**Background**

A firm that rents out spraying equipment wants a folding 10-litre crop-spraying quadcopter for small, steep or wet fields where a tractor can't go. Hirers are farmers with a short course behind them. Units land hard, ride in pickups and get hosed down between hires. The firm will take 300 a year.

**Goals**

- Carry 10 kg of liquid and spray it out in 5 minutes or less, at 3 bar.
- Outermost spray tips at least 1.2 m apart.
- Total lift at least twice the full take-off weight.
- Loaded hover for 0.14 h on one pack, drawing 3 kW.
- Fold by hand, without tools, into 1.1 x 1.1 m and 0.8 m high, pack aboard.
- A damaged motor is exchanged at the depot with hex keys and no soldering.
- Production cost of €2,600 at most, without the pack.

**Constraints**

- 13.5 kg at most, dry and with its pack.
- It flies on the packs that the firm owns: 44.4 V, 12 Ah, 240 A, 164 x 212 x 112 mm, 3.2 kg.
- The filling opening takes caps with the S60 x 6 canister thread, so that a lost cap is easily replaced.
- It survives a level landing at three times its full weight, and a hand that presses down with 50 N above an outer spray tip.
- It works at 0 to 40 °C in pesticide mist and dust, and is washed with a garden hose.
- The maker is a small assembler with a general machine shop and regular suppliers for castings, mouldings, sheet and tube work, composites, rubber, springs, circuit boards and finishing.

# The design

**Weight, lift and landing**

Adding up the parts gives an estimate of 15.1 kg dry, so 25.1 kg or 246 N with liquid. I size for that, though the limit is 13.5 kg.

- Hover: 246 / 4 = 61.5 N a rotor. Twice the weight needs 123 N; I design for 140 N.
- Landing: 3 x 246 / 4 = 185 N a leg.
- Hand load: 50 N, acting 426 mm out from the boom's hinge.

The 3 kW limit sets the propeller. At 711 mm diameter the ideal hover power is 61.5^1.5 / √(2 x 1.225 x 0.397) = 490 W a rotor. At 559 mm it rises by 711 / 559, or 27%, which would take the machine to about 3.8 kW.

**Where things go**

| Choice | Taken | Alternative | Why it loses |
|---|---|---|---|
| Arm fold | sideways, upright pin | downward, level pin | the motors would hang less than 100 mm above the ground, open to mud and knocks |
| Spray tips | on two side booms, 1,347 mm apart | under the motors | only 990 mm apart, and hoses would cross the arm folds |
| Pack | in a well in the tank's top | above the canopy | 260 mm higher, which lifts the empty machine's centre of mass by 55 mm |
| Arms and plates | aluminium | carbon | arm tubes would save 0.3 kg, but cost more and hide cracks from a depot's eye |

The tank hangs between the legs, with the pump below it. The pack lifts 36 mm and slides out forward.

**Arms that fold against each other**

The motors stand 700 mm from the centre and the folds 338 mm. An arm swings 142° until its pod lies on the next arm's bare tube, 266 mm from the centre and 20 mm short of that arm's fold sleeve. With the blades turned back, the folded machine is about 0.99 m square.

The tubes are 30 x 1.5 mm. At the outer clamp the moment is 140 x (700 − 148) = 77 N m. Over a section modulus of 912 mm³ that is 85 MPa, against a yield of about 240 MPa.

At the fold 140 x 362 = 51 N m remains. The flanges press together at their top edge, 18.5 mm above the axis, and the pins pull with about 2.7 kN. If the 6 mm index pin took all of it, its shear would be 98 MPa; the bar yields at 600 MPa in tension. The pin is straight, so arm loads don't drive it out, and it snaps in only when the arm is fully open. Just short of that it rests on the inner half, and its knob stands 5 mm proud. Disc springs give the hinge 1.2 N m of friction.

**Rotors**

| Need at each rotor | Provided |
|---|---|
| 2 N m at 3,000 rpm in hover | 3.4 N m rated |
| 4.7 N m at 4,600 rpm for 140 N | 5 N m peak |
| 140 N axial | 6001 bearings, static rating about 2.3 kN |

Direct drive needs no reducer. The motor turns at 120 rpm/V, so 44.4 V gives 5,300 rpm unloaded. One bearing goes into the stator hub from each end. The lower one bears on a lip that takes the lift.

Each blade pulls at its pivot with an estimated 2.5 kN at 4,600 rpm. A 12 x 8 mm bush spreads that to 26 MPa in the plastic. Hub and top bar hold the pivot at both ends.

**Spray line**

Four 015 tips pass 0.59 L/min each at 3 bar, or 2.4 L/min together: 10 litres in 4.2 minutes. I buy a sealed diaphragm pump for 3.5 bar and 5 L/min open flow. The strainer unscrews from the sump.

The boom tube is 18 x 1 mm. At its bolt hole the hand load gives 19.5 N m over a net 160 mm³, or 122 MPa, with no help from the spigot inside. Raised, the boom is nearly balanced over its hinge, and the friction of the clamped hinge has to hold it; its torque isn't worked out yet.

**Legs**

Each leg is a 20 x 1.2 mm tube, splayed 18°. The landing gives 185 x 0.143 = 26.5 N m at the upper bolt hole, or 109 MPa over a net 242 mm³. This ignores the tank, which also ties the legs together.

Under the lower plate, an 18 x 8 mm beam joins each two opposite leg sockets. At its inner screw hole, 185 x 0.173 = 32 N m over a net 144 mm³ is 222 MPa, against a yield of about 460 MPa.

**Materials and processes at 300 a year**

| Pieces | Material | Process | What it asks of the shape |
|---|---|---|---|
| Centre and boom plates | 6061-T6 | laser cut | flat, with through holes |
| Arm and boom tubes, legs, skids | 6061-T6 | sawn, jig drilled; arm ends turned | straight, stock diameters |
| Fold halves | 7075-T6 | milled; lock hole reamed as a pair | open slots, room for cutters |
| Clamps, sockets, tees, boom fittings, propeller hub, mast foot | 6061-T6 | milled | few set-ups |
| Leg clips | 6063-T6 | sawn extrusion | one constant section |
| Leg beams | 7075-T6 | milled from 8 mm plate | flat, with through holes |
| Pod base | A356 | investment cast, machined | even walls; seats cut afterwards |
| Pod lid, battery tray | 5052-H32 | laser cut, tray bent | one thickness |
| Pod gasket | EPDM | stamped | flat |
| Stator hub, bell, spacer | 6061-T6 | turned | round |
| Shaft, fold and lock pins | 420 stainless | turned; shaft hardened and ground | round |
| Lock guide, knob | phosphor bronze, 303 stainless | turned | round |
| Blades | PA6-GF30 | injection moulded | cored roots; one mould for each hand |
| Canopy, belly | ASA | thermoformed | 3° draft |
| Tank | HDPE | rotationally moulded | 3 mm wall, rounded edges |
| Filler neck, cap | HDPE | turned | round |
| Mast rod | 7075-T6 | cut, flats milled | straight |

The 2,400 blades a year carry their moulds. The tank and shells, at 300, get processes with cheaper tools.

**Bought parts and leads**

Wound stators, magnet rings, bearings, pump, nozzles, camera, flight controller, radio and receiver are bought. Both circuit boards are our own layout.

Leads run inside the arms and cross each fold in a braided sleeve over rounded mouths. They lie in waves, which give the 36 mm that a folded arm takes. Two plugs sit in the tube's end at each pod. The pack's two plugs have different keys, so they can't be swapped.

**Assembly and service**

The distribution board goes on the lower plate first. Clamps, inner tubes and upper plate are stacked on standing bolts. With the frame turned over, leg beams, belly, legs and booms follow, then folds, outer tubes and finished pods. The tank rises between the legs with pump and tray fitted. The electronics are tested before the blades go on.

A pod comes off after two pinch screws, one locating screw and two plugs.

**Check against the brief**

- 10 kg of liquid: met; the tank holds 11.5 L to the brim.
- Sprayed out in 5 minutes: to be tested. It takes 4.2 minutes if the pump gives 2.4 L/min at 3 bar, but its rating states only open flow and top pressure.
- Tips 1.2 m apart: met, 1,347 mm.
- Lift: 560 / 246 = 2.3 by calculation; to be tested.
- Hover: 4 x 2 N m x 314 rad/s = 2.5 kW at the shafts, so about 3 kW from the pack. Using 80% of 533 Wh gives 0.14 h, with nothing to spare; to be tested.
- Folded size: met, 0.99 x 0.99 x 0.72 m.
- Folding without tools: met. The hinge friction won't hold an arm on a rough road, so a 3 m webbing strap with a cam buckle comes with each machine, though the model lacks it so far. It is drawn round the four folded pods by hand, and stays on the ground in flight.
- Motor exchange: met, unless a short has blown the arm's fuse too; the whole pod is changed, with hex keys and no soldering.
- Mass: missed, an estimated 15.1 kg against 13.5 kg. Carbon arms, plates and booms would win back only about 0.7 kg of the excess. Will the firm take 15.1 kg and what stronger blade roots add, or pay for carbon and a search for the other 0.9 kg and that addition?
- Pack and filler thread: met in size; the pack's 164 x 212 mm go into a well of 184 x 240 mm, and the neck is S60 x 6. The pack's current is to be tested: the arms peak at an estimated 4 x 56 = 224 A of 240 A, and the controllers' limit must come down if they draw more.
- Landing: to be tested. The legs stand it at 109 MPa of about 240, but each also brings 185 x 0.153 = 28 N m into the frame near the edge of the 2 mm lower plate, and how far the tank relieves that is not known. Alone, the plate would yield: 28 N m over at most 130 mm of width is 320 MPa. So the two leg beams take it, at 222 MPa by their inner screw holes; their 0.2 kg shortens the hover by 1%. The whole load on one leg would bend that leg and its beam; the firm must say whether its hard landings include that.
- Hand load: to be tested. The boom tube stands it at 122 MPa of about 240, but the hinge's stop is only 12 mm from the bolt, so the two nylon bushes see 1.8 kN over 50 mm², or 36 MPa, close to what nylon bears. Bronze ones, as in the folds, must replace them if they give, and the bending of the M5 bolt between the cheeks has to be worked out.
- Heat, mist and washing: to be tested. The pods have gaskets, but their bearings are still listed as plain 6001 and must become 6001-2RS. The folds have no seals. The belly is open at its sides, so the distribution board needs a coating, and the plugs and modules need seals.
- Cost: not costed; suppliers' prices must be added up before release. Aluminium structure, the rotationally moulded tank and thermoformed shells serve it.

Other weak spots:

- Fold halves are matched pairs and must be replaced together.
- The root of a moist blade reaches an estimated 75 MPa against about 100 MPa of strength, and flutter is expected only from about 5,500 rpm. Both need a spin test. A root that can throw a blade must bear twice its full-speed load, so this need is missed: more material has to bring it to 50 MPa. How thick the root becomes, how it is cored, and how far the hub's bar, sleeves and screws move with it must be worked out; both moulds change. Twice the load would take 4,600 x √2 = 6,500 rpm, past flutter, so a bench must show it, with pull and lift together. The model that follows still lacks these roots, and mustn't be released without them.
- The speed controllers limit the current, but not in a short ahead of them, which could set the machine on fire. So each arm has a 60 A fuse on the distribution board, just above the 56 A that it draws at its peak. A fuse that blows in flight brings the machine down, so a test must show that it holds at full thrust and blows on a short. It is soldered in, so after such a short the new pod alone isn't enough: the fuse must be replaced with a soldering iron. That misses the brief, and the upper plate covers the fuse, so a bolted one must replace it where a hex key can reach.

design.py (build123d, millimetres) builds the pieces and their assembly, and ends with product, the parts list, where each made piece names the folder of its shop programs. Its other words: bodies: what moves as one, the first standing still; joins: how the copies of a body hold; joints: a tree, each at 0 in the pose drawn; stops: copies that meet at the end of a range; springs: their two ends; cables: drawn only; order: each copy with the way it comes from, and how far; show: about six seconds of the product at work; carries: the load of its use; yearly: how many are made in a year; spec: the ratings, loads, sizes and flows of such a product; drives: what moves each axis; tools: tool points with their payload; balances: it walks, flies, swims or balances; tolerances: datums, sizes and fits that matter, by piece. Part 1 of 4:

FILE: design.py
"""Folding 10-litre crop-spraying quadcopter. The nose points to -y; arms are numbered anticlockwise from the rear left."""

import functools
import math

from build123d import *


UP = (Align.CENTER, Align.CENTER, Align.MIN)
DOWN = (Align.CENTER, Align.CENTER, Align.MAX)
LEAD_IN = 0.5
PITCH = {3: 0.5, 4: 0.7, 5: 0.8, 8: 1.25}
CLEAR = {3: 3.4, 4: 4.5, 5: 5.5}

# ---- Arms
ARM_Z, MOTOR_R, FOLD_R = 514, 700, 338
TUBE_D, TUBE_WALL, TUBE_BORE = 30, 1.5, 30.05
TUBE_START, GROMMET_R, GROMMET_D = 85, 170, 34
TUBE_END, SOCKET_BORE = 29.8, 29.85  # the tubes' ends are turned to fit their sockets
DOWEL_D, DOWEL_L = 3, 6  # clocks each arm in its inner clamp, where the tube carries no bending

PLATE_T, PLATE_X, PLATE_Y, PLATE_CORNER = 2, 134, 130, 158
CLAMP_W, CLAMP_T, CLAMP_H, CLAMP_GAP, CLAMP_BOLT, CLAMP_RS = 50, 12, 17.5, 0.5, 20, (98, 148)
LOWER_Z, UPPER_Z = ARM_Z - CLAMP_H - PLATE_T, ARM_Z + CLAMP_H
POST_X, POST_Y, POST_H = 45, 110, 30  # standoffs of the belly shell
BOARD_T, PDB_HALF, PDB_CORNER, PDB_HOLE_R, PDB_LIFT = 1.6, 50, 46, 40, 6
PDB_Z = LOWER_Z + PLATE_T + PDB_LIFT
LEAD_X, LEAD_Y, LEAD_HOLE, LEAD_WAY = -33, 7, 5.5, 9  # battery leads under the distribution board
XT60_R, XT60_PITCH, XT60_HOLE, XT30_R, XT30_PITCH, XT30_HOLE = 32, 7.2, 2.7, 40, 5, 1.9  # pins of the XT60 and XT30 sockets
FUSE_R, FUSE_SIZE = 20, (12, 8, 5)  # each arm's fuse lies behind its XT60 socket

# ---- Canopy and belly shell
SEAM_Z, SHELL_WALL, SHELL_SHEET, SEAM_GAP = 508, 1.8, 2.5, 0.4
BELLY_Z = LOWER_Z - POST_H - SHELL_WALL
CANOPY_PLAN = [(143, 0), (142.5, 35), (141, 70), (138, 96), (132, 111), (122, 122), (109, 135), (96, 147), (83, 153), (70, 152), (61, 146.5), (53, 142.5), (44, 142), (30, 142), (15, 142), (0, 142)]
SHELL_DRAFT, CANOPY_SIDE, CANOPY_TURNS = 3, 26, [(16, 82), (500, 90)]  # from the seam: a straight side, then arcs (radius, lean at its end)
BELLY_EDGE = 10
BELLY_SIDE, BELLY_TURNS = SEAM_Z - BELLY_Z - BELLY_EDGE * (1 - math.sin(math.radians(SHELL_DRAFT))), [(BELLY_EDGE, 90)]
PANEL_HALF, PANEL_DIP = 58, 4  # the sunken panel between the corner lobes
BAY_X, BAY_Y, BAY_Z = 90, 98, 480  # side openings for legs and leads
TAB_W, TAB_T, TAB_LOW, TAB_HIGH, TAB_SCREW_Z = 24, 6, 484, 528, 491
INSERT_HOLE, INSERT_L, SEAL_T = 4, 4, 0.85  # heat-set insert M3; 1 mm rubber seals as squeezed
CAMERA_Z, CAMERA_W, CAMERA_H, CAMERA_D, CAMERA_SCREW, LAMP_X, BARREL_D, BARREL_L = 486, 100, 38, 28, 22, 34, 20, 6
WIRE_HOLE, WIRE_HOLE_Y, WIRE_HOLE_Z = 6, -30, 510  # a notch for the receiver's lead, open to the seam so that the canopy lifts off

# ---- Arm fold: x along the arm from the joint face
SLEEVE_D, SLEEVE_L, TUBE_STOP, FOLD_WAY, CROSS_X, CROSS_Z = 36, 52, 12, 22, 28, 17
FLANGE_H, BASE_T, LEAF_T, LATCH_Y, FORK_Y = 37, 11, 6, -29, -19
HINGE_Y, KNUCKLE_R, KNUCKLE_FLAT, KNUCKLE_H, NOTCH_Y = 25, 6, 5.4, 23, 18.5
WAY_ROUND, BRAID_D, BRAID_Y, BRAID_HALF = 5, 9, 6.2, 46  # the leads cross the fold in a braided sleeve, over rounded mouths and on the hinge side of the cross bolts
PIN_D, PIN_HEAD_D, BUSH_D, BUSH_L, BUSH_FLANGE, FOLD_PLAY = 5, 7, 7, 7, 1, 0.1
DISC_SPRING_D, DISC_SPRING_H = 10, 1.3  # under the pin's nut: 900 N on the bushes' flanges, or 1.2 N m of friction, keeps a folded arm in place until it is strapped
TONGUE_H, TONGUE_L, LOCK_X, OIL_HOLE, OIL_Y = 18, 13, -6, 2.5, -16.5
KNOB_D, KNOB_L, KNOB_FLOOR = 11, 9.5, 3
LOCK_D, LOCK_DEPTH, LOCK_STROKE, LOCK_BACK, LOCK_STEM, LOCK_SPRING_L = 6, 5, 5.5, -3, 3, 10  # the index pin, and where its body ends in the tongue
GUIDE_D, GUIDE_OUT, GUIDE_WALL = 8, 8, 1  # the pin's guide, and how far it stands out under the knob
LOCK_WIRE, LOCK_COIL_D, LOCK_COILS, LOCK_FREE_L = 0.5, 5.6, 5, 13  # 2.5 N shut, 7 N pulled
LUG_H, LUG_Y, LUG_FROM, LUG_BLEND, PINCH_Y, PINCH_XS, SPOT_D = 12, 24.5, 32, 8.5, 20.5, (37, 47), 6
SLIT_W, SLIT_SAW, SLIT_END = 1.5, 40, 30

# ---- Pod: z from the arm's axis, the arm toward -x
POD_D, POD_WALL, POD_LOW, DECK_Z, DECK_T = 104, 2.2, -13, 9, 2.5
SOCKET_D, SOCKET_END, SOCKET_STOP, POD_WAY = 35, 116, 78, 13
NECK_ROWS = [(-76, 17.5, 17.5), (-70, 17.8, 16.6), (-63, 19.2, 13.6), (-56, 22, 10.6), (-48, 26.5, 9), (-38, 33, 8.4)]  # x, half width, half height
POD_LUG_XS, POD_LUG_R, POD_LUG_Z, POD_LUG_W, POD_SLIT_SAW, POD_SLIT_X, POD_SLIT_Z = (-94, -108), 4.5, -21.5, 12, 50, -98, -37
LOCATE_X, LOCATE_Z, POD_LAMP_Z, POD_LAMP_D = -86, 19, -5, 10
LID_T, GASKET_T, LID_SCREWS, LID_SCREW_R, LID_BOSS_D = 2, 1, 8, 47.3, 7.5
VENT_AT, VENT_HOLE, VENT_D = (-8, -35), 2, 8  # a membrane lets the pod breathe as it cools
ESC_D, ESC_SEAT, ESC_SCREW_R, ESC_ANGLES = 86, -10, 36, (45, 135, 225, 315)
PHASE_R, PHASE_ANGLES, PHASE_HOLE, PHASE_SOCKET_H = 37.5, (-22, 0, 22), 6, 9
ESC_POWER, ESC_SIGNAL, ESC_LAMP = (-28, 4.5), (-31, -15), (6, 37.6)  # pads of the supply and throttle leads, and the lamp's socket
HEAT_PAD_X, HEAT_PAD_W, HEAT_PAD_L, HEAT_PAD_T = 13, 18, 66, 2.5  # squeezed between the lid and the fields of vias under the transistors
POD_PLUG_X, POD_PLUG_L, POWER_PLUG_Z, SIGNAL_PLUG_Z = -100, 24, -3.5, 5.5  # the pod's two plugs lie in the end of the tube
ARM_LEAD_D, SIGNAL_D, PHASE_D, POWER_WAY, SIGNAL_WAY = 4, 2.5, 3, (2.6, -1.5), (0, 3)  # the leads, and their y and z in the pod's neck

# ---- Motor: a 100 x 10 stator with 36 slots, 42 magnets, 120 rpm/V
BEARING_ID, BEARING_OD, BEARING_W, BEARING_ZS = 12, 28, 8, (10, 27)
BEARING_SEAT, UPPER_SEAT, BEARING_FLOAT = BEARING_OD - 0.02, BEARING_OD + 0.03, 0.3  # the lower bearing is pressed in (N7); the upper one finds its own height and is bonded there
JOURNAL_D, JOURNAL_SHORT = BEARING_ID - 0.01, 0.3  # g5; it ends short of the lower bearing's face, so the shaft screw clamps both inner rings and their spacer
HUB_FOOT_D, HUB_BOSS_D, HUB_TOP, HUB_LIP_D, HUB_SCREW_R, HUB_HOLE_R, HUB_HOLE_D = 48, 35, 37, 24, 20, 26.3, 14
STATOR_ID, STATOR_D, STATOR_Z, STATOR_H, SLOTS, POLES = 70, 100, 22, 10, 36, 42
BELL_D, BELL_BORE, BELL_LOW, BELL_TOP, BELL_T, RING_Z, RING_H = 109, 107.3, 11, 45, 2, 21, 12
YOKE_ID = 103.8  # the steel ring behind the magnets
FLANGE_D, FLANGE_T, PILOT_D, PILOT_L, SHOULDER_D = 38, 4, 10, 5, 16
PROP_SCREWS = [(x, y) for x in (-8, 8) for y in (-13.5, 13.5)]

# ---- Propeller: z from the top of the bell
PROP_D, PIVOT_R, ROOT_R, ROOT_T, THRUST_T = 711, 40, 12, 9, 0.5
PIVOT_D, PAD_SEAT, BAR_SEAT, EYE_BUSH_D, EYE_BUSH_L = 8, 3, 2, 12, 8  # a steel sleeve, let into hub and bar, carries the blade's bronze bush
WAVE_D, WAVE_GAP, WEAR_T = 19, 0.7, 0.8  # a wave washer and a wear washer under each root keep its friction even
FOOT_D, FOOT_T, BEAM_W, BEAM_Z, PAD_LOW, PAD_Z, BAR_T = 42, 3, 20, 8, 8, 18, 4
ROOT_GAP = 0.5  # running room between a moulded root and its pillar
PILLAR_FROM, PILLAR_TO, POST_D, BLADE_STOW = 22.5, PIVOT_R - ROOT_R - ROOT_GAP, 9, 90
# A blade swings until its root's flank meets the pillar's corner.
BLADE_SWING = round(90 + math.degrees(math.acos(ROOT_R / math.hypot(ROOT_R + ROOT_GAP, BEAM_W / 2)) - math.atan2(BEAM_W / 2, ROOT_R + ROOT_GAP)), 2)
BAR_Z = PAD_Z + WAVE_GAP + WEAR_T + ROOT_T + THRUST_T
PROP_ANGLES = (3, 0, -8, 6)
# from the pivot: station, leading edge, trailing edge, pitch angle, thickness
BLADE_ROWS = [(13, 11.9, 11.9, 0, 8.6), (24, 13.5, 15, 10, 7), (38, 18.5, 23, 20, 6.6), (55, 21, 31.5, 23, 6.4), (72, 21.5, 36, 22, 6.2), (94, 21, 35, 20, 5.8), (125, 20, 32, 17, 5.2),
              (162, 18.5, 28.5, 14.5, 4.6), (200, 17, 24.5, 12.5, 3.9), (240, 15, 20.5, 11, 3.2), (278, 13.5, 16.5, 9.5, 2.6), (PROP_D / 2 - PIVOT_R, 12, 12.5, 8.5, 2)]
EDGE_T, CUFF_L, GATE_FLAT = 0.9, 30, 0.2
RAMP_FROM, RAMP_SLOPE, RAMP_PITCH, GUSSET_W, GUSSET_TO = 14, 12, 6, 11.5, 40  # the root's underside, with a gusset on the trailing side, ramps into the blade without a step
CORE_W, CORE_ROOF, CORE_DRAFT, CORES = 2.5, 1, 2, [(2.6, 10, 35), (7.8, 7, 15.5)]  # slots core the root out from below: y, from, to
CORE_RUN_OUT, CORE_SLOPE = 22, 20  # from this station the slots' roofs slope down toward tip and trailing edge, and fade into the underside without a notch

# ---- Landing gear: z along the leg from the skid's axis, x outward
LEG_SPLAY, SKID_X, SKID_Z, LEG_Y = 18, 274, 17, 70
LEG_D, LEG_WALL, LEG_FROM, LEG_TO = 20, 1.2, 12, 478
LEG_BEAM_L, LEG_BEAM_W, LEG_BEAM_T = 264, 18, 8  # under the lower plate, between the heads of the clamp bolts
LEG_TOP = (LOWER_Z - LEG_BEAM_T - SKID_Z) / math.cos(math.radians(LEG_SPLAY))  # where the leg's axis meets the leg beam
BOSS_D, TEE_TOP, TEE_BOLT, LEG_SOCKET_FROM, LEG_SOCKET_FLANGE, LEG_SOCKET_BOLT = 25, 42, 30, 450, 482, 462
TEE_L, TEE_SHOULDER, TEE_ROUND, TEE_BOSS_D = 26, 14, 12, 24.5
LEG_SCREWS = (-20.5, 4.5)  # along x from the leg's axis, in the leg beam and the lower plate
SKID_D, SKID_WALL, SKID_HALF, END_CAP_D, END_CAP_L = 16, 1, 260, 20, 13
FOAM_D, FOAM_BORE, FOAM_L, FOAM_Y, FOAM_CHAMFER = 34, 15, 108, 196, 3
CLIP_L, CLIP_R, CLIP_FOOT, CLIP_BACK, CLIP_FLAT, TANK_MOUNT, BOOM_MOUNT, CLIP_PITCH = 14, 12.5, 15, 13, 12, 298, 191, 36

BOOM_PLATE_W, BOOM_PLATE_H, BOOM_PLATE_T, BOOM_RISE, BOOM_ANGLE = 180, 56, 3, 7, 90
BOOM_D, BOOM_WALL, BOOM_FROM, BOOM_TO, BOOM_BOLT, NOZZLE_X = 18, 1, 19, 420, 36, 410
FORK_W, FORK_H, FORK_T, CHEEK_T, CHEEK_R, FORK_SCREW, HEEL, BOOM_TONGUE = 50, 26, 4, 4, 10, 18, 12, 12
SPIGOT_D, SPIGOT_TO, COLLAR_L, BOOM_PIVOT = 15.8, 48, 3, 5.1
BOOM_BUSH_L, BOOM_PLAY = 5, 0.1  # the hinge bolt draws the cheeks in by this play, onto the flanges of two bushes
GRIP_L, GRIP_R, GRIP_W, GRIP_LOW, GRIP_EAR, GRIP_EAR_W, GRIP_SCREW_Z = 20, 14, 20, -26, 22, 11, 18.5
GRIP_BORE = BOOM_D + 0.05
BRANCH_Z, BRANCH_ANGLE, BRANCH_L, INLET_Z, INLET_L = -92, 35, 24, -8, 54

# ---- Tank: 11.5 litres to the brim, filled with 10
TANK_HALF, TANK_FRONT, TANK_REAR, TANK_TOP, TANK_RISE, TANK_FLOOR = 165, -158, 163, 329, 0.08, 150
TANK_ROUND, TANK_EDGE, TANK_BLEND, TANK_WALL = 9, 6, 4, 3
TANK_FACETS = [((165, -98, 300), (136, -158, 300), (165, -98, 200)),  # front corners
               ((165, 112, 300), (136, 163, 300), (165, 112, 200)),  # rear corners
               ((165, 0, 264), (122, 0, 204), (165, 50, 264)),  # upper side slopes
               ((135, 0, 215), (48, 0, 150), (135, 50, 215)),  # lower side slopes
               ((0, -158, 204), (0, -114, 150), (50, -158, 204)),  # chin
               ((0, 163, 218), (0, 82, 150), (50, 163, 218))]  # rear slope
WELL_W, WELL_L, WELL_Z, WELL_R, WELL_DRAFT, GRIP_WAY, GRIP_FLARE = 184, 240, 287, 8, 3, 56, 16
SCOOP_W, SCOOP_GAP = 42, 24  # hollows for the legs
SPOUT_Y, SPOUT_R, SPOUT_TOP = 220, 39, 364
SPOUT_ROWS = [(226, 118, 28, 46), (262, 158, 35, 48), (298, 194, 38, 42), (328, 215, 39, 26), (346, 220, 39, 0)]  # z, y, radius, lean
SUMP_Y, SUMP_Z, SUMP_R, SUMP_EDGE = 46, 116, 17, 2
OUTLET_D, OUTLET_FLANGE, OUTLET_SEAL, STRAINER_THREAD, STRAINER_PITCH, ELBOW_Z = 25, 5, 1.5, 20, 1.5, -15  # the strainer screws out for cleaning and draining
BOSS_H, LOW_BOSS_H, BOSS_PILOT, BOSS_THREAD = 9, 3, 10, 11.5  # spin-weld bosses
SIDE_BOSS_Z, NOTCH_BOSS_Y = 250, -130  # spare bosses under the legs and in the grip notch
NECK_BORE, NECK_PILOT, NECK_FLANGE, NECK_H = 48, 54, 74, 28
NECK_THREAD, NECK_PITCH, NECK_DEPTH, NECK_RELIEF = 60, 6, 3, 4.5  # canister thread S60 x 6
CAP_D, CAP_H, CAP_T, CAP_FLUTES, CAP_SEAL = 68, 23, 3, 24, 1.5
PUMP_Y, PUMP_SCREWS, PUMP_FOOT = -70, [(x, y) for x in (-31, 31) for y in (-6, 28)], 3.5
PUMP_Z, PUMP_AXIS, PUMP_PORT_Y, PUMP_PORT_X = TANK_FLOOR - BOSS_H, -25, -24, 39
HOSE_D, HOSE_BORE, HOSE_GRIP, COLLET_D = 6, 4, 12, 5.9  # push-in fittings for 6 mm hose
HOSE_LEAD, HOSE_BEND, HOSE_RISE, HOSE_RUN = 4, 60, 10, 18  # the short hose from the pump to the tee

# ---- Battery, 12S 12 Ah, and its tray
BATTERY_W, BATTERY_L, BATTERY_H, BATTERY_CAP, BATTERY_RIM = 164, 212, 112, 30, 3
TRAY_T, TRAY_W, TRAY_LIP, TRAY_GAP, TRAY_SCREWS = 1.5, 150, 14, 2, [(x, y) for x in (-55, 55) for y in (-60, 60)]
TRAY_Z = WELL_Z + LOW_BOSS_H
STRAP_W, STRAP_T, BATTERY_PAD = 25, 1.2, 3

# ---- Mast
MAST_R, MAST_D, RECEIVER_Z, RECEIVER_D = 222, 4, 708, 64  # the mast sways at 22 Hz, well under the 38 Hz of the slowest hover
MAST_FOOT_T, MAST_BOSS_D, MAST_BOSS_H, MAST_CHAMFER = 4, 13, 35, 2.5
FOOT_SOCKET, RECEIVER_SOCKET, RECEIVER_HUB = 16, 12, 8
FLAT_AT, FLAT_L, FLAT_DEEP, SET_SCREW_L = 8, 6, 0.5, 5  # a set screw on a flat at each end of the rod keeps the compass's heading
MAST_Z = CLAMP_H + MAST_BOSS_H - FOOT_SOCKET
MAST_L = RECEIVER_Z - RECEIVER_HUB + RECEIVER_SOCKET - ARM_Z - MAST_Z

LEG_FRAME = Pos(SKID_X, 0, SKID_Z) * Rot(0, -LEG_SPLAY, 0)
LEG_TOP_X = (LEG_FRAME * Pos(0, 0, LEG_TOP)).position.X
TILT_TO_X, TILT_TO_Y = Rot(0, 90, 0), Rot(-90, 0, 0)  # lay z along +x or +y


def polar(radius, angle):
    return radius * math.cos(math.radians(angle)), radius * math.sin(math.radians(angle))


def seat(point, outward):
    """The place of a screw's head, a nut or a hole's mouth: z points away from the work."""
    return Location(Plane(point, z_dir=outward))


def turned(outline, mode=Mode.ADD):
    """Revolves an outline of (radius, z) about z, at the current locations."""
    add(Solid.revolve(Face(Wire.make_polygon([(r, 0, z) for r, z in outline])), 360, Axis.Z), mode=mode)


def drill(d, depth):
    Cylinder(d / 2, depth, align=DOWN, mode=Mode.SUBTRACT)


def bore(d, depth):
    """A flat-bottomed seat with its lead-in."""
    turned([(0, 0), (d / 2 + LEAD_IN, 0), (d / 2, -LEAD_IN), (d / 2, -depth), (0, -depth)], Mode.SUBTRACT)


def tap_drill(size, depth):
    """Diameter and full depth of the hole for a blind thread."""
    return round(size - PITCH[size], 1), depth + 3 * PITCH[size]


def blind_tap(size, depth):
    core, deep = tap_drill(size, depth)
    turned([(0, 0), (size / 2, 0), (size / 2, -depth), (core / 2, -depth), (core / 2, -deep), (0, -deep - 0.182 * core)], Mode.SUBTRACT)


def octagon(half_x, half_y, corner):
    """Corners of a rectangle whose own corners are cut off square to the diagonals, at that distance from the centre."""
    reach = corner * math.sqrt(2)
    quarter = [(half_x, reach - half_x), (reach - half_y, half_y)]
    half = quarter + [(-x, y) for x, y in quarter[::-1]]
    return half + [(-x, -y) for x, y in half]


def tube(d, wall, length, holes=()):
    """A tube along z with cross holes (z, diameter, direction)."""
    with BuildPart() as part:
        with BuildSketch():
            Circle(d / 2)
            Circle(d / 2 - wall, mode=Mode.SUBTRACT)
        extrude(amount=length)
        for z, size, way in holes:
            with Locations(seat(Vector(0, 0, z) + Vector(way) * d, way)):
                drill(size, 2 * d)
    return part.part


# ================================================================ Centre frame

CLAMP_HOLES = [(Rot(0, 0, 45 + 90 * k) * Pos(r, y, 0)).position for k in range(4) for r in CLAMP_RS for y in (-CLAMP_BOLT, CLAMP_BOLT)]
LEG_HOLES = [(side * (LEG_TOP_X + x), side * y) for side in (1, -1) for y in (-LEG_Y, LEG_Y) for x in LEG_SCREWS]
POST_HOLES = [(x, y) for x in (-POST_X, POST_X) for y in (-POST_Y, POST_Y)]
DOWEL_HOLES = [polar(CLAMP_RS[0], 45 + 90 * k) for k in range(4)]
PDB_HOLES = [polar(PDB_HOLE_R, 22.5 + 90 * k) for k in range(4)]
LEAD_HOLES = [(LEAD_X, -LEAD_Y), (LEAD_X, LEAD_Y)]
LOWER_WINDOWS = [(Pos(96, 0), 44, 60), (Pos(-96, 0), 44, 60), (Pos(0, -96), 56, 44), (Pos(0, 96), 56, 44)]
PLUG_WINDOWS = [(Rot(0, 0, 45 + 90 * k) * Pos(61, 0), 34, 44) for k in range(4)]  # two fingers reach each arm's plug
UPPER_WINDOWS = [(Pos(96, 0), 48, 44), (Pos(-96, 0), 48, 44), (Pos(0, -111), 70, 20), (Pos(0, 111), 70, 20), *PLUG_WINDOWS]


def centre_plate(windows, holes):
    with BuildPart() as plate:
        with BuildSketch() as plan:
            Polygon(*octagon(PLATE_X, PLATE_Y, PLATE_CORNER), align=None)
            fillet(plan.vertices(), 8)
            for at, width, length in windows:
                with Locations(at):
                    RectangleRounded(width, length, 6, mode=Mode.SUBTRACT)
            for places, d in [(CLAMP_HOLES, CLEAR[4]), *holes]:
                with Locations(*places):
                    Circle(d / 2, mode=Mode.SUBTRACT)
        extrude(amount=PLATE_T)
    return plate.part


LOWER_DRILLING = [(POST_HOLES + PDB_HOLES + DOWEL_HOLES, CLEAR[3]), (LEG_HOLES, CLEAR[4]), (LEAD_HOLES, LEAD_WAY)]
UPPER_DRILLING = [(LEG_HOLES, 9), (PDB_HOLES, 7)]  # the screws of the leg sockets and of the distribution board are reached through these


def make_lower_plate():
    return centre_plate(LOWER_WINDOWS, LOWER_DRILLING)


def make_upper_plate():
    return centre_plate(UPPER_WINDOWS, UPPER_DRILLING)


def make_clamp_half():
    """Half of a split clamp round a tube along x."""
    with BuildPart() as half:
        with BuildSketch(Plane.YZ) as section:
            with Locations((0, (CLAMP_H + CLAMP_GAP) / 2)):
                RectangleRounded(CLAMP_W, CLAMP_H - CLAMP_GAP, 1)
            Circle(TUBE_BORE / 2, mode=Mode.SUBTRACT)
        extrude(amount=CLAMP_T / 2, both=True)
        with Locations((0, -CLAMP_BOLT, CLAMP_H), (0, CLAMP_BOLT, CLAMP_H)):
            drill(CLEAR[4], CLAMP_H)
        with Locations((0, 0, CLAMP_H)):
            drill(DOWEL_D, CLAMP_H)
    return half.part


def make_distribution_board():
    with BuildPart() as board:
        with BuildSketch():
            Polygon(*octagon(PDB_HALF, PDB_HALF, PDB_CORNER), align=None)
            with Locations(*PDB_HOLES):
                Circle(1.6, mode=Mode.SUBTRACT)
            with Locations(*LEAD_HOLES):
                Circle(LEAD_HOLE / 2, mode=Mode.SUBTRACT)
            with PolarLocations(XT60_R, 4, 45):
                with GridLocations(0, XT60_PITCH, 1, 2):
                    Circle(XT60_HOLE / 2, mode=Mode.SUBTRACT)
            with PolarLocations(XT30_R, 3, -90, 270):
                with GridLocations(0, XT30_PITCH, 1, 2):
                    Circle(XT30_HOLE / 2, mode=Mode.SUBTRACT)
        extrude(amount=BOARD_T)
    return board.part


# ================================================================ Canopy

def shell_ring(z, inset, dip, wall):
    """The shells' outline at height z, drawn in by inset, the sunken panel by dip more, and all of it by wall."""
    def whole(quarter):
        half = quarter + [(-x, y) for x, y in quarter[-2::-1]]
        return [Vector(x, y, z) for x, y in half + [(x, -y) for x, y in half[-2:0:-1]]]

    plan, steps = whole(CANOPY_PLAN), [0]
    for a, b in zip(plan, plan[1:] + plan[:1]):
        steps.append(steps[-1] + (b - a).length)
    ring = whole([(x * (1 - inset / SHELL_X), (y - dip * (x < PANEL_HALF)) * (1 - inset / SHELL_Y)) for x, y in CANOPY_PLAN])
    inward = [Vector(0, 0, 1).cross(plan[(k + 1) % len(plan)] - plan[k - 1]).normalized() for k in range(len(plan))]
    return Wire([Edge.make_spline([p + n * wall for p, n in zip(ring, inward)], periodic=True, parameters=steps)])


@functools.cache
def shell_body(upper, wall=0.0, past=0.0):
    """The canopy or the belly as a solid; with wall, the room inside it. It runs on by past beyond the seam."""
    side, turns, way = (CANOPY_SIDE, CANOPY_TURNS, 1) if upper else (BELLY_SIDE, BELLY_TURNS, -1)
    lean = draft = math.radians(SHELL_DRAFT)

    def ring(rise, inset, lean):
        return shell_ring(SEAM_Z + way * (rise - wall * math.sin(lean)), inset, PANEL_DIP * upper * math.sin(lean - draft), wall * math.cos(lean))

    rise, inset = side, side * math.tan(draft)
    bands = [[ring(-past, -past * math.tan(draft), draft), ring(rise, inset, draft)]]
    for radius, end in turns:
        leans = [lean + (math.radians(end) - lean) * k / 4 for k in range(1, 5)]
        rows = [(rise + radius * (math.sin(a) - math.sin(lean)), inset + radius * (math.cos(lean) - math.cos(a)), a) for a in leans]
        bands.append([bands[-1][-1], *(ring(*row) for row in rows)])
        rise, inset, lean = rows[-1]
    skin = Shell([Face(bands[0][0]), *(face for band in bands for face in Shell.make_loft(band).faces()), Face(bands[-1][-1])])
    return Solid(skin).fix()


SHELL_X, SHELL_Y, PANEL_Y = CANOPY_PLAN[0][0], max(y for _, y in CANOPY_PLAN), CANOPY_PLAN[-1][1]
WALL_SLOPE = math.tan(math.radians(SHELL_DRAFT)) * PANEL_Y / SHELL_Y


def panel_y(z):
    """Distance of the shells' front and rear faces from the centre."""
    return PANEL_Y - WALL_SLOPE * abs(z - SEAM_Z)


ARM_MOUTHS = [Rot(0, 0, 45 + 90 * k) * Pos(GROMMET_R + 10, 0, ARM_Z) * TILT_TO_X for k in range(4)]
WIRE_MOUTH = Rot(0, 0, 45) * Pos(GROMMET_R + 10, WIRE_HOLE_Y, WIRE_HOLE_Z) * TILT_TO_X
CAMERA_SEAT = Location(Plane((0, -panel_y(CAMERA_Z), CAMERA_Z), x_dir=(1, 0, 0), z_dir=(0, -1, -WALL_SLOPE)))
TAB_SEAT = seat((0, panel_y(TAB_SCREW_Z), TAB_SCREW_Z), (0, 1, -WALL_SLOPE))
CAMERA_HOLES = [(-CAMERA_SCREW, CLEAR[3]), (0, 7), (CAMERA_SCREW, CLEAR[3])]


def make_canopy():
    with BuildPart() as canopy:
        add(shell_body(True))
        add(shell_body(True, SHELL_WALL, 1), mode=Mode.SUBTRACT)
        with Locations(*ARM_MOUTHS):
            drill(GROMMET_D, 25)
        with Locations(WIRE_MOUTH):
            drill(WIRE_HOLE, 25)
    return canopy.part


def belly_bays():
    with BuildSketch(Plane.XY.offset(BAY_Z)) as bays:
        with Locations((BAY_X + 35, 0), (-BAY_X - 35, 0)):
            RectangleRounded(70, 2 * BAY_Y, 8)
    return bays.sketch


def make_belly_shell():
    with BuildPart() as belly:
        add(shell_body(False, 0, -SEAM_GAP))
        add(shell_body(False, SHELL_WALL, 1), mode=Mode.SUBTRACT)
        with Locations(*ARM_MOUTHS):
            drill(GROMMET_D, 25)
        extrude(belly_bays(), -20, mode=Mode.SUBTRACT)
        with Locations(*[(x, y, BELLY_Z + 4) for x, y in POST_HOLES]):
            drill(CLEAR[3], 6)
        for x, d in CAMERA_HOLES:
            with Locations(CAMERA_SEAT * Pos(x, 0, 2)):
                drill(d, 6)
        with Locations(TAB_SEAT * Pos(0, 0, 2)):
            drill(CLEAR[3], 6)
    return belly.part


def make_canopy_tab():
    """Cemented inside the canopy."""
    face = [(panel_y(z) - SHELL_WALL - 0.05, z) for z in (TAB_LOW, SEAM_Z, TAB_HIGH)]
    back = face[1][0] - TAB_T
    with BuildPart() as tab:
        with BuildSketch(Plane.YZ):
            Polygon(*face, (back, TAB_HIGH), (back, TAB_LOW), align=None)
        extrude(amount=TAB_W / 2, both=True)
        with Locations(TAB_SEAT):
            drill(INSERT_HOLE, 12)
    return tab.part


# ================================================================ Arms and folds

INNER_L = FOLD_R - TUBE_STOP - TUBE_START
OUTER_L = MOTOR_R - SOCKET_STOP - FOLD_R - TUBE_STOP
# The fold ends where the pod lies against the next arm's tube.
FOLD_ANGLE = round(math.degrees(math.atan2(HINGE_Y, MOTOR_R - FOLD_R) + math.acos(((POD_D + TUBE_D) / 2 - FOLD_R) / math.hypot(HINGE_Y, MOTOR_R - FOLD_R))), 2)
SLIT_Y = TUBE_D / 2 - 2 + SLIT_SAW / 2
EYE_Z = KNUCKLE_H / 2 + BUSH_FLANGE  # the leaf rests on the lower eye; the play is under the upper one
INNER_DRILLING = [(INNER_L + TUBE_STOP - CROSS_X, CLEAR[3], (1, 0, 0))]
OUTER_DRILLING = [(CROSS_X - TUBE_STOP, CLEAR[3], (1, 0, 0))]
LOCATE_SEAT = seat((-TUBE_D / 2, 0, OUTER_L + SOCKET_STOP + LOCATE_X), (-1, 0, 0))  # for the pod's locating screw
DOWEL_SEAT, DOWEL_HOLE = seat((TUBE_D / 2, 0, CLAMP_RS[0] - TUBE_START), (1, 0, 0)), DOWEL_D + 0.1
FOLD_FIT, POD_FIT = SLEEVE_L - TUBE_STOP + 1, SOCKET_END - SOCKET_STOP + 1  # lengths of the turned ends


def tube_end(z, length):
    """Outline of a turned end from the tube's face at z, over a length that may run either way."""
    return [(TUBE_END / 2 - 0.3, z), (TUBE_END / 2, z + math.copysign(0.3, length)), (TUBE_END / 2, z + length)]


INNER_ENDS, OUTER_ENDS = [tube_end(INNER_L, -FOLD_FIT)], [tube_end(0, FOLD_FIT), tube_end(OUTER_L, -POD_FIT)]


def arm_tube(length, ends, cross_holes, place, d):
    with BuildPart() as arm:
        add(tube(TUBE_D, TUBE_WALL, length, cross_holes))
        for end in ends:
            turned([*end, (TUBE_D, end[-1][1]), (TUBE_D, end[0][1])], Mode.SUBTRACT)
        with Locations(place):
            drill(d, 4)
    return arm.part


def make_inner_tube():
    return arm_tube(INNER_L, INNER_ENDS, INNER_DRILLING, DOWEL_SEAT, DOWEL_HOLE)


def make_outer_tube():
    return arm_tube(OUTER_L, OUTER_ENDS, OUTER_DRILLING, LOCATE_SEAT, CLEAR[3])


def sleeve_section():
    with BuildSketch(Plane.YZ) as section:
        Circle(SLEEVE_D / 2)
        with Locations((LUG_Y / 2, 0)):
            Rectangle(LUG_Y, LUG_H)
        fillet([v for v in section.vertices() if SLEEVE_D / 3 < v.X < LUG_Y - 1], LUG_BLEND)
    return section.sketch


def lug_relief(way):
    """The lug is cut away beside the hinge, where the other half swings in."""
    start = LEAF_T if way > 0 else -BASE_T
    with BuildSketch() as relief:
        with Locations((way * (LUG_FROM + start) / 2, NOTCH_Y + 10)):
            RectangleRounded(LUG_FROM - start, 20, 4.5)
    return relief.sketch


@functools.cache
def fold_sleeve(way):
    """The slit sleeve of either half, toward way along x."""
    with BuildPart() as sleeve:
        extrude(sleeve_section(), SLEEVE_L, dir=(way, 0, 0))
        extrude(lug_relief(way), LUG_H, both=True, mode=Mode.SUBTRACT)
        with BuildSketch():
            SlotCenterPoint((way * SLEEVE_L, SLIT_Y), (way * SLIT_END, SLIT_Y), SLIT_SAW)
        extrude(amount=SLIT_W / 2, both=True, mode=Mode.SUBTRACT)
        with Locations(*[(way * x, PINCH_Y, LUG_H / 2) for x in PINCH_XS]):
            Cylinder(SPOT_D / 2, LUG_H, align=UP, mode=Mode.SUBTRACT)
            drill(CLEAR[3], LUG_H / 2)
            drill(3, 2 * LUG_H)
        with Locations((way * CROSS_X, 0, CROSS_Z)):
            Cylinder(SPOT_D / 2, LUG_H, align=UP, mode=Mode.SUBTRACT)
            drill(CLEAR[3], SLEEVE_D)
    return sleeve.part


def fold_bores(way):
    with Locations(seat((way * SLEEVE_L, 0, 0), (way, 0, 0))):
        bore(SOCKET_BORE, SLEEVE_L - TUBE_STOP)
        drill(FOLD_WAY, SLEEVE_L)
    mouth = FOLD_WAY / 2 + WAY_ROUND
    with BuildSketch() as rounding:
        with Locations((way * WAY_ROUND / 2, mouth / 2)):
            Rectangle(WAY_ROUND, mouth)
        with Locations((way * WAY_ROUND, mouth)):
            Circle(WAY_ROUND, mode=Mode.SUBTRACT)
    revolve(rounding.sketch, Axis.X, mode=Mode.SUBTRACT)


def tangent_point(centre, radius, start, side):
    """Where a line from a point touches a circle."""
    angle = math.degrees(math.atan2(start[1] - centre[1], start[0] - centre[0]) + side * math.acos(radius / math.dist(centre, start)))
    return Vector(centre) + Vector(polar(radius, angle))


def knuckle_plan(way, thick):
    """Flange and hinge eye, seen from above."""
    hinge, heel = (0, HINGE_Y), (way * thick, NOTCH_Y)
    with BuildSketch() as plan:
        with Locations(hinge):
            Circle(KNUCKLE_R)
        with Locations((-way * 10, HINGE_Y - KNUCKLE_FLAT - 10)):
            Rectangle(20, 20, mode=Mode.SUBTRACT)
        Polygon(*[(0, LATCH_Y), (way * thick, LATCH_Y), heel, tangent_point(hinge, KNUCKLE_R, heel, way), hinge][::way], align=None)
    return plan.sketch


def make_fold_base():
    """The inner half: two hinge eyes on one side, a fork for the tongue on the other."""
    with BuildPart() as base:
        extrude(knuckle_plan(-1, BASE_T), FLANGE_H / 2, both=True)
        with Locations((0, NOTCH_Y + 10, -EYE_Z)):
            Box(30, 20, 2 * EYE_Z + FOLD_PLAY, align=UP, mode=Mode.SUBTRACT)
        with Locations((0, FORK_Y - 10, 0)):
            Box(30, 20, TONGUE_H + 2 * FOLD_PLAY, mode=Mode.SUBTRACT)
        add(fold_sleeve(-1))
        fold_bores(-1)
        with Locations((0, HINGE_Y, FLANGE_H / 2)):
            drill(PIN_D, FLANGE_H)
            drill(PIN_HEAD_D, FLANGE_H / 2)
        with Locations(seat((LOCK_X, FORK_Y, 0), (0, -1, 0))):
            bore(LOCK_D, -FORK_Y)
        with Locations((LOCK_X, OIL_Y, FLANGE_H / 2)):
            drill(OIL_HOLE, FLANGE_H / 2)
    return base.part


def make_fold_leaf():
    """The outer half: one hinge eye, and the tongue that carries the index pin."""
    with BuildPart() as leaf:
        extrude(knuckle_plan(1, LEAF_T), KNUCKLE_H / 2, both=True)
        with Locations((LEAF_T / 2, (NOTCH_Y + LATCH_Y) / 2, 0)):
            Box(LEAF_T, NOTCH_Y - LATCH_Y, FLANGE_H)
        with Locations((-TONGUE_L / 2, (FORK_Y - 2 * FOLD_PLAY + LATCH_Y) / 2, 0)):
            Box(TONGUE_L, FORK_Y - 2 * FOLD_PLAY - LATCH_Y, TONGUE_H)
        add(fold_sleeve(1))
        fold_bores(1)
        with Locations((0, HINGE_Y, KNUCKLE_H / 2)):
            drill(BUSH_D, KNUCKLE_H)
        with Locations(seat((LOCK_X, LATCH_Y, 0), (0, -1, 0))):
            bore(GUIDE_D, FORK_Y - LATCH_Y)
    return leaf.part


PIN_THREAD, PIN_SLOT_W, PIN_SLOT_DEEP, PIN_STEP = 8, 1, 1.2, EYE_Z - FLANGE_H / 2
PIN_R, PIN_HEAD_R = PIN_D / 2 - 0.015, PIN_HEAD_D / 2 - 0.015
FOLD_PIN = [(0, 2), (PIN_HEAD_R - 0.3, 2), (PIN_HEAD_R, 1.7), (PIN_HEAD_R, PIN_STEP), (PIN_R, PIN_STEP), (PIN_R, 1 - FLANGE_H), (1.5, 1 - FLANGE_H), (1.5, -0.2 - FLANGE_H), (2, -0.7 - FLANGE_H),
            (2, 0.5 - FLANGE_H - PIN_THREAD), (1.5, -FLANGE_H - PIN_THREAD), (0, -FLANGE_H - PIN_THREAD)]

# The lock: z runs outward from the tongue's outer face.
TONGUE_T, LOCK_NOSE, KNOB_TOP = FORK_Y - 2 * FOLD_PLAY - LATCH_Y, LATCH_Y - FORK_Y - LOCK_DEPTH, GUIDE_OUT + KNOB_FLOOR
LOCK_R, LOCK_STEP = LOCK_D / 2 - 0.015, GUIDE_OUT - GUIDE_WALL - LOCK_STROKE
GUIDE_R, GUIDE_BORE, GUIDE_STEM_HOLE = GUIDE_D / 2 + 0.015, LOCK_D + 0.02, LOCK_STEM + 0.2
LOCK_STEM_SIDE = [(LOCK_STEM / 2 - 0.3, KNOB_TOP), (LOCK_STEM / 2, KNOB_TOP - 0.3), (LOCK_STEM / 2, LOCK_STEP), (2.1, LOCK_STEP), (2.1, LOCK_BACK), (LOCK_R, LOCK_BACK)]
LOCK_NOSE_SIDE = [(LOCK_R - 0.8, LOCK_NOSE), (LOCK_R, LOCK_NOSE + 0.8)]
GUIDE_INNER_END = [(GUIDE_R - 0.3, -TONGUE_T), (GUIDE_R, LEAD_IN - TONGUE_T), (GUIDE_R, 0), (KNOB_D / 2, 0)]
GUIDE_OUTER_END = [(GUIDE_D / 2 - 0.3, GUIDE_OUT), (GUIDE_D / 2, GUIDE_OUT - 0.3), (GUIDE_D / 2, GUIDE_WALL), (KNOB_D / 2, GUIDE_WALL)]
KNOB_OUTSIDE, KNOB_BORE = [(KNOB_D / 2 - 0.8, KNOB_TOP), (KNOB_D / 2, KNOB_TOP - 0.8), (KNOB_D / 2, KNOB_TOP - KNOB_L)], GUIDE_D + 0.5


def make_fold_pin():
    """Its head runs in the upper eye and bears on the upper bush."""
    with BuildPart() as pin:
        turned(FOLD_PIN)
        with Locations((0, 0, 2)):
            Box(10, PIN_SLOT_W, PIN_SLOT_DEEP, align=DOWN, mode=Mode.SUBTRACT)
    return pin.part


def make_lock_pin():
    """A straight index pin, so no load on the arm drives it out. Its step ends the stroke before the spring is solid."""
    with BuildPart() as pin:
        turned([(0, KNOB_TOP), *LOCK_STEM_SIDE, *LOCK_NOSE_SIDE[::-1], (0, LOCK_NOSE)])
    return pin.part


def make_lock_guide():
    """Pressed into the tongue up to its collar; its end wall seats the spring and keeps the pin."""
    with BuildPart() as guide:
        turned([(0, -TONGUE_T), *GUIDE_INNER_END, *GUIDE_OUTER_END[::-1], (0, GUIDE_OUT)])
        with Locations(seat((0, 0, -TONGUE_T), (0, 0, -1))):
            drill(GUIDE_BORE, TONGUE_T + GUIDE_OUT - GUIDE_WALL)
            drill(GUIDE_STEM_HOLE, TONGUE_T + GUIDE_OUT)
    return guide.part


def make_lock_spring():
    return make_ring(LOCK_COIL_D - 2 * LOCK_WIRE, LOCK_COIL_D, LOCK_SPRING_L)


def make_lock_knob():
    """A knurled cup over the guide, screwed onto the pin's stem."""
    with BuildPart() as knob:
        turned([(LOCK_STEM / 2, KNOB_TOP), *KNOB_OUTSIDE, (KNOB_BORE / 2, KNOB_TOP - KNOB_L), (KNOB_BORE / 2, GUIDE_OUT), (LOCK_STEM / 2, GUIDE_OUT)])
    return knob.part


# ================================================================ Pods and motors

LID_HOLES = [polar(LID_SCREW_R, 360 * (k + 0.5) / LID_SCREWS) for k in range(LID_SCREWS)]
ESC_HOLES = [polar(ESC_SCREW_R, a) for a in ESC_ANGLES]
HUB_SCREWS = [polar(HUB_SCREW_R, 45 + 90 * k) for k in range(4)]
HUB_HOLES = [polar(HUB_HOLE_R, 22.5 + 45 * k) for k in range(8)]
PHASE_HOLES = [polar(PHASE_R, a) for a in PHASE_ANGLES]
PHASE_PIN, ESC_BOSS_D = 4, 6.6
CEILING_Z, ESC_Z, DECK_HOLE, POD_PILOT = DECK_Z - DECK_T, ESC_SEAT - BOARD_T, 21, BEARING_SEAT - 0.04
POD_TAP, M4_TAP, NOZZLE_TAP = 7, 9, 10  # depths of blind threads


@functools.cache
def pod_skin():
    """The outside of the pod base: drum, flared neck, socket and clamp lugs."""
    with BuildPart() as skin:
        with Locations((0, 0, POD_LOW)):
            Cylinder(POD_D / 2, DECK_Z - POD_LOW, align=UP)
        fillet(skin.edges().group_by(Axis.Z)[-1], 2)
        for x, half_width, half_height in NECK_ROWS:
            with BuildSketch(Plane.YZ.offset(x)):
                Ellipse(half_width, half_height)
        loft()
        with BuildSketch(Plane.YZ.offset(NECK_ROWS[0][0])):
            Circle(SOCKET_D / 2)
        extrude(amount=-SOCKET_END - NECK_ROWS[0][0])
        with BuildSketch(Plane.XZ):
            with Locations(*[(x, POD_LUG_Z + 4) for x in POD_LUG_XS]):
                SlotCenterToCenter(8, 2 * POD_LUG_R, rotation=90)
        extrude(amount=POD_LUG_W / 2, both=True)
        with Locations((LOCATE_X, 0, 0)):
            Cylinder(4, LOCATE_Z, align=UP)
        with Locations((0, 0, DECK_Z)):
            Cylinder(POD_PILOT / 2, BEARING_ZS[0] - DECK_Z, align=UP)  # pilot for the stator hub
    return skin.part


@functools.cache
def pod_room():
    """The controller's room, with the bosses for it and for the lid left standing.."""
    with BuildPart() as room:
        with BuildSketch(Plane.XY.offset(CEILING_Z)) as plan:
            Circle(POD_D / 2 - POD_WALL)
            with PolarLocations(LID_SCREW_R + 3, LID_SCREWS, 180 / LID_SCREWS):
                SlotCenterToCenter(6, LID_BOSS_D, mode=Mode.SUBTRACT)
            fillet([v for v in plan.vertices() if abs(math.hypot(v.X, v.Y) - POD_D / 2 + POD_WALL) < 0.01 and abs(v.Y) > 1], 1.2)
        extrude(amount=POD_LOW - CEILING_Z - 3)
        with Locations(*[(x, y, ESC_SEAT) for x, y in ESC_HOLES]):
            Cylinder(ESC_BOSS_D / 2, CEILING_Z - ESC_SEAT, align=UP, mode=Mode.SUBTRACT)
        fillet(room.edges().group_by(Axis.Z)[-1], 0.8)
    return room.part


def pod_way(socket):
    """Outline of the socket's bore and of the passage for the leads, along the arm from its mouth."""
    deep = SOCKET_STOP - SOCKET_END
    return [(0, 0), (socket / 2, 0), (socket / 2, deep), (TUBE_D / 2 - TUBE_WALL, deep), (TUBE_D / 2 - 2, deep - 6), (POD_WAY / 2, deep - 21), (POD_WAY / 2, deep - 32), (0, deep - 32)]


POD_MOUTH = seat((-SOCKET_END, 0, 0), (-1, 0, 0))
POD_LAMP = seat((POD_D / 2, 0, POD_LAMP_Z), (1, 0, 0))


def make_pod_base():
    with BuildPart() as base:
        add(pod_skin())
        add(pod_room(), mode=Mode.SUBTRACT)
        with Locations(POD_MOUTH):
            turned(pod_way(SOCKET_BORE), Mode.SUBTRACT)
            bore(SOCKET_BORE, 1)
        with BuildSketch(Plane.XZ):
            SlotCenterPoint((-SOCKET_END, POD_SLIT_Z), (POD_SLIT_X, POD_SLIT_Z), POD_SLIT_SAW)
        extrude(amount=SLIT_W / 2, both=True, mode=Mode.SUBTRACT)
        with Locations(*[seat((x, POD_LUG_W / 2, POD_LUG_Z), (0, 1, 0)) for x in POD_LUG_XS]):
            drill(CLEAR[3], POD_LUG_W / 2)
            drill(3, POD_LUG_W)
        with Locations((LOCATE_X, 0, LOCATE_Z)):
            drill(3, 6)
        with Locations(POD_LAMP):
            drill(POD_LAMP_D, 4)
        for places, d in (([(0, 0)], DECK_HOLE), (HUB_SCREWS, CLEAR[4]), (PHASE_HOLES, PHASE_HOLE)):
            with Locations(*[(x, y, DECK_Z + 1) for x, y in places]):
                drill(d, DECK_T + 1)
        with Locations(*[seat((x, y, POD_LOW), (0, 0, -1)) for x, y in LID_HOLES], *[seat((x, y, ESC_SEAT), (0, 0, -1)) for x, y in ESC_HOLES]):
            blind_tap(3, POD_TAP)
    return base.part


def make_pod_lid():
    with BuildPart() as lid:
        with BuildSketch():
            Circle(POD_D / 2)
            with Locations(*LID_HOLES):
                Circle(CLEAR[3] / 2, mode=Mode.SUBTRACT)
            with Locations(VENT_AT):
                Circle(VENT_HOLE / 2, mode=Mode.SUBTRACT)
        extrude(amount=LID_T)
    return lid.part


GASKET_ID, GASKET_HOLE = 85, 3.3


def make_pod_gasket():
    with BuildPart() as gasket:
        with BuildSketch():
            Circle(POD_D / 2)
            Circle(GASKET_ID / 2, mode=Mode.SUBTRACT)
            with Locations(*LID_HOLES):
                Circle(GASKET_HOLE / 2, mode=Mode.SUBTRACT)
        extrude(amount=GASKET_T)
    return gasket.part


def make_speed_controller():
    with BuildPart() as board:
        with BuildSketch():
            Circle(ESC_D / 2)
            for places, d in ((ESC_HOLES, 3.2), (PHASE_HOLES, PHASE_PIN)):
                with Locations(*places):
                    Circle(d / 2, mode=Mode.SUBTRACT)
        extrude(amount=BOARD_T)
    return board.part


SEAT_R, SEAT_TOP = STATOR_ID / 2 - 0.03, STATOR_Z + STATOR_H
LIP_LOW, LIP_TOP, JOURNAL_LOW, JOURNAL_TOP = BEARING_ZS[0] + BEARING_W, BEARING_ZS[1] - BEARING_FLOAT, BEARING_ZS[0] + JOURNAL_SHORT, BEARING_ZS[1] + BEARING_W

HUB_BELOW = [(HUB_FOOT_D / 2 - LEAD_IN, DECK_Z), (HUB_FOOT_D / 2, DECK_Z + LEAD_IN), (HUB_FOOT_D / 2, STATOR_Z - 1.5), (STATOR_ID / 2 + 1.5, STATOR_Z - 1.5), (STATOR_ID / 2 + 1.5, STATOR_Z)]
HUB_ABOVE = [(HUB_BOSS_D / 2 - LEAD_IN, HUB_TOP), (HUB_BOSS_D / 2, HUB_TOP - LEAD_IN), (HUB_BOSS_D / 2, SEAT_TOP - 3), (SEAT_R - LEAD_IN, SEAT_TOP - 3), (SEAT_R, SEAT_TOP - 3 - LEAD_IN), (SEAT_R, STATOR_Z)]
HUB_LOWER_SEAT = [(BEARING_SEAT / 2 + LEAD_IN, DECK_Z), (BEARING_SEAT / 2, DECK_Z + LEAD_IN), (BEARING_SEAT / 2, LIP_LOW), (HUB_LIP_D / 2, LIP_LOW)]
HUB_UPPER_SEAT = [(UPPER_SEAT / 2 + LEAD_IN, HUB_TOP), (UPPER_SEAT / 2, HUB_TOP - LEAD_IN), (UPPER_SEAT / 2, LIP_TOP), (HUB_LIP_D / 2, LIP_TOP)]


def make_stator_hub():
    """One bearing goes in from each end. The lower one lies between the lip, which takes the lift, and the pod's pilot."""
    with BuildPart() as hub:
        turned(HUB_BELOW + HUB_ABOVE[::-1] + HUB_UPPER_SEAT + HUB_LOWER_SEAT[::-1])
        with Locations(*[(x, y, HUB_TOP) for x, y in HUB_HOLES]):
            drill(HUB_HOLE_D, HUB_TOP)
        with Locations(*[seat((x, y, DECK_Z), (0, 0, -1)) for x, y in HUB_SCREWS]):
            blind_tap(4, M4_TAP)
    return hub.part


SPACER_D, SPACER_BORE, SPACER_L = SHOULDER_D, BEARING_ID + 0.1, BEARING_ZS[1] - BEARING_ZS[0] - BEARING_W


def make_bearing_spacer():
    """Between the inner rings."""
    return tube(SPACER_D, (SPACER_D - SPACER_BORE) / 2, SPACER_L)


ROOF_Z = BELL_TOP - BELL_T
BELL_OUTSIDE = [(BELL_D / 2 - 1, BELL_TOP), (BELL_D / 2, BELL_TOP - 1), (BELL_D / 2, BELL_LOW)]
BELL_INSIDE = [(BELL_BORE / 2 + 0.4, BELL_LOW), (BELL_BORE / 2, BELL_LOW + 0.4), (BELL_BORE / 2, RING_Z + RING_H), (BELL_BORE / 2 - 0.6, RING_Z + RING_H), (BELL_BORE / 2 - 0.6, ROOF_Z - 1),
               (BELL_BORE / 2 - 1.6, ROOF_Z), (PILOT_D / 2, ROOF_Z), (PILOT_D / 2, BELL_TOP)]


def make_rotor_bell():
    with BuildPart() as bell:
        turned(BELL_OUTSIDE + BELL_INSIDE)
        with Locations(*[(x, y, BELL_TOP) for x, y in PROP_SCREWS]):
            drill(CLEAR[3], BELL_T)
    return bell.part


JOURNAL_R, SHAFT_TAP = JOURNAL_D / 2, 10
SHAFT_BELOW = [(JOURNAL_R - LEAD_IN, JOURNAL_LOW), (JOURNAL_R, JOURNAL_LOW + LEAD_IN), (JOURNAL_R, JOURNAL_TOP), (SHOULDER_D / 2, JOURNAL_TOP), (SHOULDER_D / 2, ROOF_Z - FLANGE_T), (FLANGE_D / 2, ROOF_Z - FLANGE_T), (FLANGE_D / 2, ROOF_Z)]
SHAFT_ABOVE = [(PILOT_D / 2 - 0.02 - LEAD_IN, ROOF_Z + PILOT_L), (PILOT_D / 2 - 0.02, ROOF_Z + PILOT_L - LEAD_IN), (PILOT_D / 2 - 0.02, ROOF_Z)]


def make_rotor_shaft():
    with BuildPart() as shaft:
        turned([(0, JOURNAL_LOW), *SHAFT_BELOW, *SHAFT_ABOVE[::-1], (0, ROOF_Z + PILOT_L)])
        with Locations(*[(x, y, ROOF_Z) for x, y in PROP_SCREWS]):
            drill(3, FLANGE_T)
        with Locations(seat((0, 0, JOURNAL_LOW), (0, 0, -1))):
            blind_tap(5, SHAFT_TAP)
    return shaft.part


# ================================================================ Propellers

HUB_RECESS = PILOT_L - BELL_T + 0.5
BAR_SLOT_X, BAR_SLOT_L, BAR_SLOT_W = 19, 20, 9
SLEEVE_OD, BAR_BORE, PIVOT_L = PIVOT_D + 0.015, PIVOT_D + 0.04, BAR_Z + BAR_SEAT - PAD_Z + PAD_SEAT  # the sleeve (m6) is pressed into the hub and slips into the bar


def make_propeller_hub():
    """Foot, beam, two blade pads, the pillars that stop the blades, and the post under the bar."""
    with BuildPart() as hub:
        with BuildSketch():
            SlotCenterToCenter(2 * PIVOT_R, BEAM_W)
        extrude(amount=BAR_Z)
        with Locations((0, 0, BEAM_Z)):
            Box(2 * PILLAR_FROM, BEAM_W, BAR_Z, align=UP, mode=Mode.SUBTRACT)
        for side in (1, -1):
            with Locations((side * (PILLAR_TO + 15), 0, PAD_Z)):
                Box(30, BEAM_W, BAR_Z, align=UP, mode=Mode.SUBTRACT)
            with Locations((side * (PILLAR_TO + 15), 0, 0)):
                Box(30, BEAM_W, PAD_LOW, align=UP, mode=Mode.SUBTRACT)
        Box(2 * PIVOT_R, BEAM_W, FOOT_T, align=UP, mode=Mode.SUBTRACT)
        Cylinder(FOOT_D / 2, FOOT_T, align=UP)
        Cylinder(POST_D / 2, BAR_Z, align=UP)
        with Locations(seat((0, 0, 0), (0, 0, -1))):
            bore(PILOT_D, HUB_RECESS)
        with Locations(*[(x, y, FOOT_T) for x, y in PROP_SCREWS]):
            drill(CLEAR[3], FOOT_T)
        with Locations((PIVOT_R, 0, PAD_Z), (-PIVOT_R, 0, PAD_Z)):
            drill(5, PAD_Z - PAD_LOW)
            bore(PIVOT_D, PAD_SEAT)
        with Locations((0, 0, BAR_Z)):
            blind_tap(4, M4_TAP)
    return hub.part


def make_hub_bar():
    with BuildPart() as bar:
        with BuildSketch():
            SlotCenterToCenter(2 * PIVOT_R, BEAM_W)
            with Locations((BAR_SLOT_X, 0), (-BAR_SLOT_X, 0)):
                RectangleRounded(BAR_SLOT_L, BAR_SLOT_W, 3.5, mode=Mode.SUBTRACT)
            with Locations((PIVOT_R, 0), (-PIVOT_R, 0)):
                Circle(CLEAR[5] / 2, mode=Mode.SUBTRACT)
            Circle(CLEAR[4] / 2, mode=Mode.SUBTRACT)
        extrude(amount=BAR_T)
        with Locations(*[seat((x, 0, 0), (0, 0, -1)) for x in (-PIVOT_R, PIVOT_R)]):
            bore(BAR_BORE, BAR_SEAT)
    return bar.part


def blade_line(row, side):
    """An aerofoil's upper (1) or lower (-1) face or its camber line (0), from the leading edge at +y. Both edges are blunt."""
    x, lead, trail, pitch, thick = row
    points, chord = [], lead + trail
    for f in (0, 0.03, 0.1, 0.22, 0.4, 0.6, 0.8, 1):
        y = lead - f * chord
        middle = y * math.tan(math.radians(pitch)) + 0.14 * chord * f * (1 - f) * min(pitch / 8, 1)
        points.append(Vector(x, y, middle + side * (EDGE_T / 2 + 1.3 * (thick - EDGE_T) * math.sqrt(f) * (1 - f))))
    return Edge.make_spline(points, parameters=[0, 0.07, 0.16, 0.28, 0.44, 0.62, 0.81, 1])


def blade_section(row):
    upper, lower = blade_line(row, 1), blade_line(row, -1)
    return Wire([upper, Edge.make_line(upper @ 1, lower @ 1), lower, Edge.make_line(lower @ 0, upper @ 0)])


@functools.cache
def root_cores():
    with BuildPart() as cores:
        with BuildSketch(Plane.XY.offset(CORE_ROOF)):
            for y, start, end in CORES:
                with Locations(((start + end) / 2, y), ((start + end) / 2, -y)):
                    SlotCenterToCenter(end - start, CORE_W)
        extrude(amount=-ROOT_T, taper=-CORE_DRAFT)
        split(bisect_by=Plane(Pos(CORE_RUN_OUT, 0, CORE_ROOF) * Rot(CORE_SLOPE, CORE_SLOPE, 0)), keep=Keep.BOTTOM)
    return cores.part


@functools.cache
def make_blade_ccw():
    """The pivot is the origin."""
    with BuildPart() as blade:
        with BuildSketch():
            Circle(ROOT_R)
            with Locations((BLADE_ROWS[0][0] / 2 + 0.5, 0)):
                Rectangle(BLADE_ROWS[0][0] + 1, 2 * ROOT_R)
            Polygon((BLADE_ROWS[0][0] + 1, -ROOT_R), (CUFF_L, -1), (CUFF_L, 1), (BLADE_ROWS[0][0] + 1, ROOT_R), align=None)
        extrude(amount=ROOT_T / 2, both=True)
        with BuildSketch(Plane.XZ):
            Polygon((RAMP_FROM, 0), (RAMP_FROM, -ROOT_T / 2), (GUSSET_TO, -ROOT_T / 2), align=None)
        extrude(amount=GUSSET_W)
        split(bisect_by=Plane(Pos(RAMP_FROM, 0, -ROOT_T / 2) * Rot(RAMP_PITCH, -RAMP_SLOPE, 0)))
        add(Solid.make_loft([blade_section(row) for row in BLADE_ROWS]))
        split(bisect_by=Plane.YZ.offset(GATE_FLAT - ROOT_R))
        with Locations((0, 0, ROOT_T)):
            drill(EYE_BUSH_D + 0.1, 2 * ROOT_T)
        add(root_cores(), mode=Mode.SUBTRACT)
    return blade.part


def make_blade_cw():
    with BuildPart() as blade:
        add(mirror(make_blade_ccw(), Plane.XZ, mode=Mode.PRIVATE))
    return blade.part


# ================================================================ Landing gear

LEG_BORE, SKID_BORE, CLIP_BORE = LEG_D + 0.1, SKID_D + 0.1, LEG_D + 0.2
CLIP_ZS = (BOOM_MOUNT - CLIP_PITCH / 2, BOOM_MOUNT + CLIP_PITCH / 2)
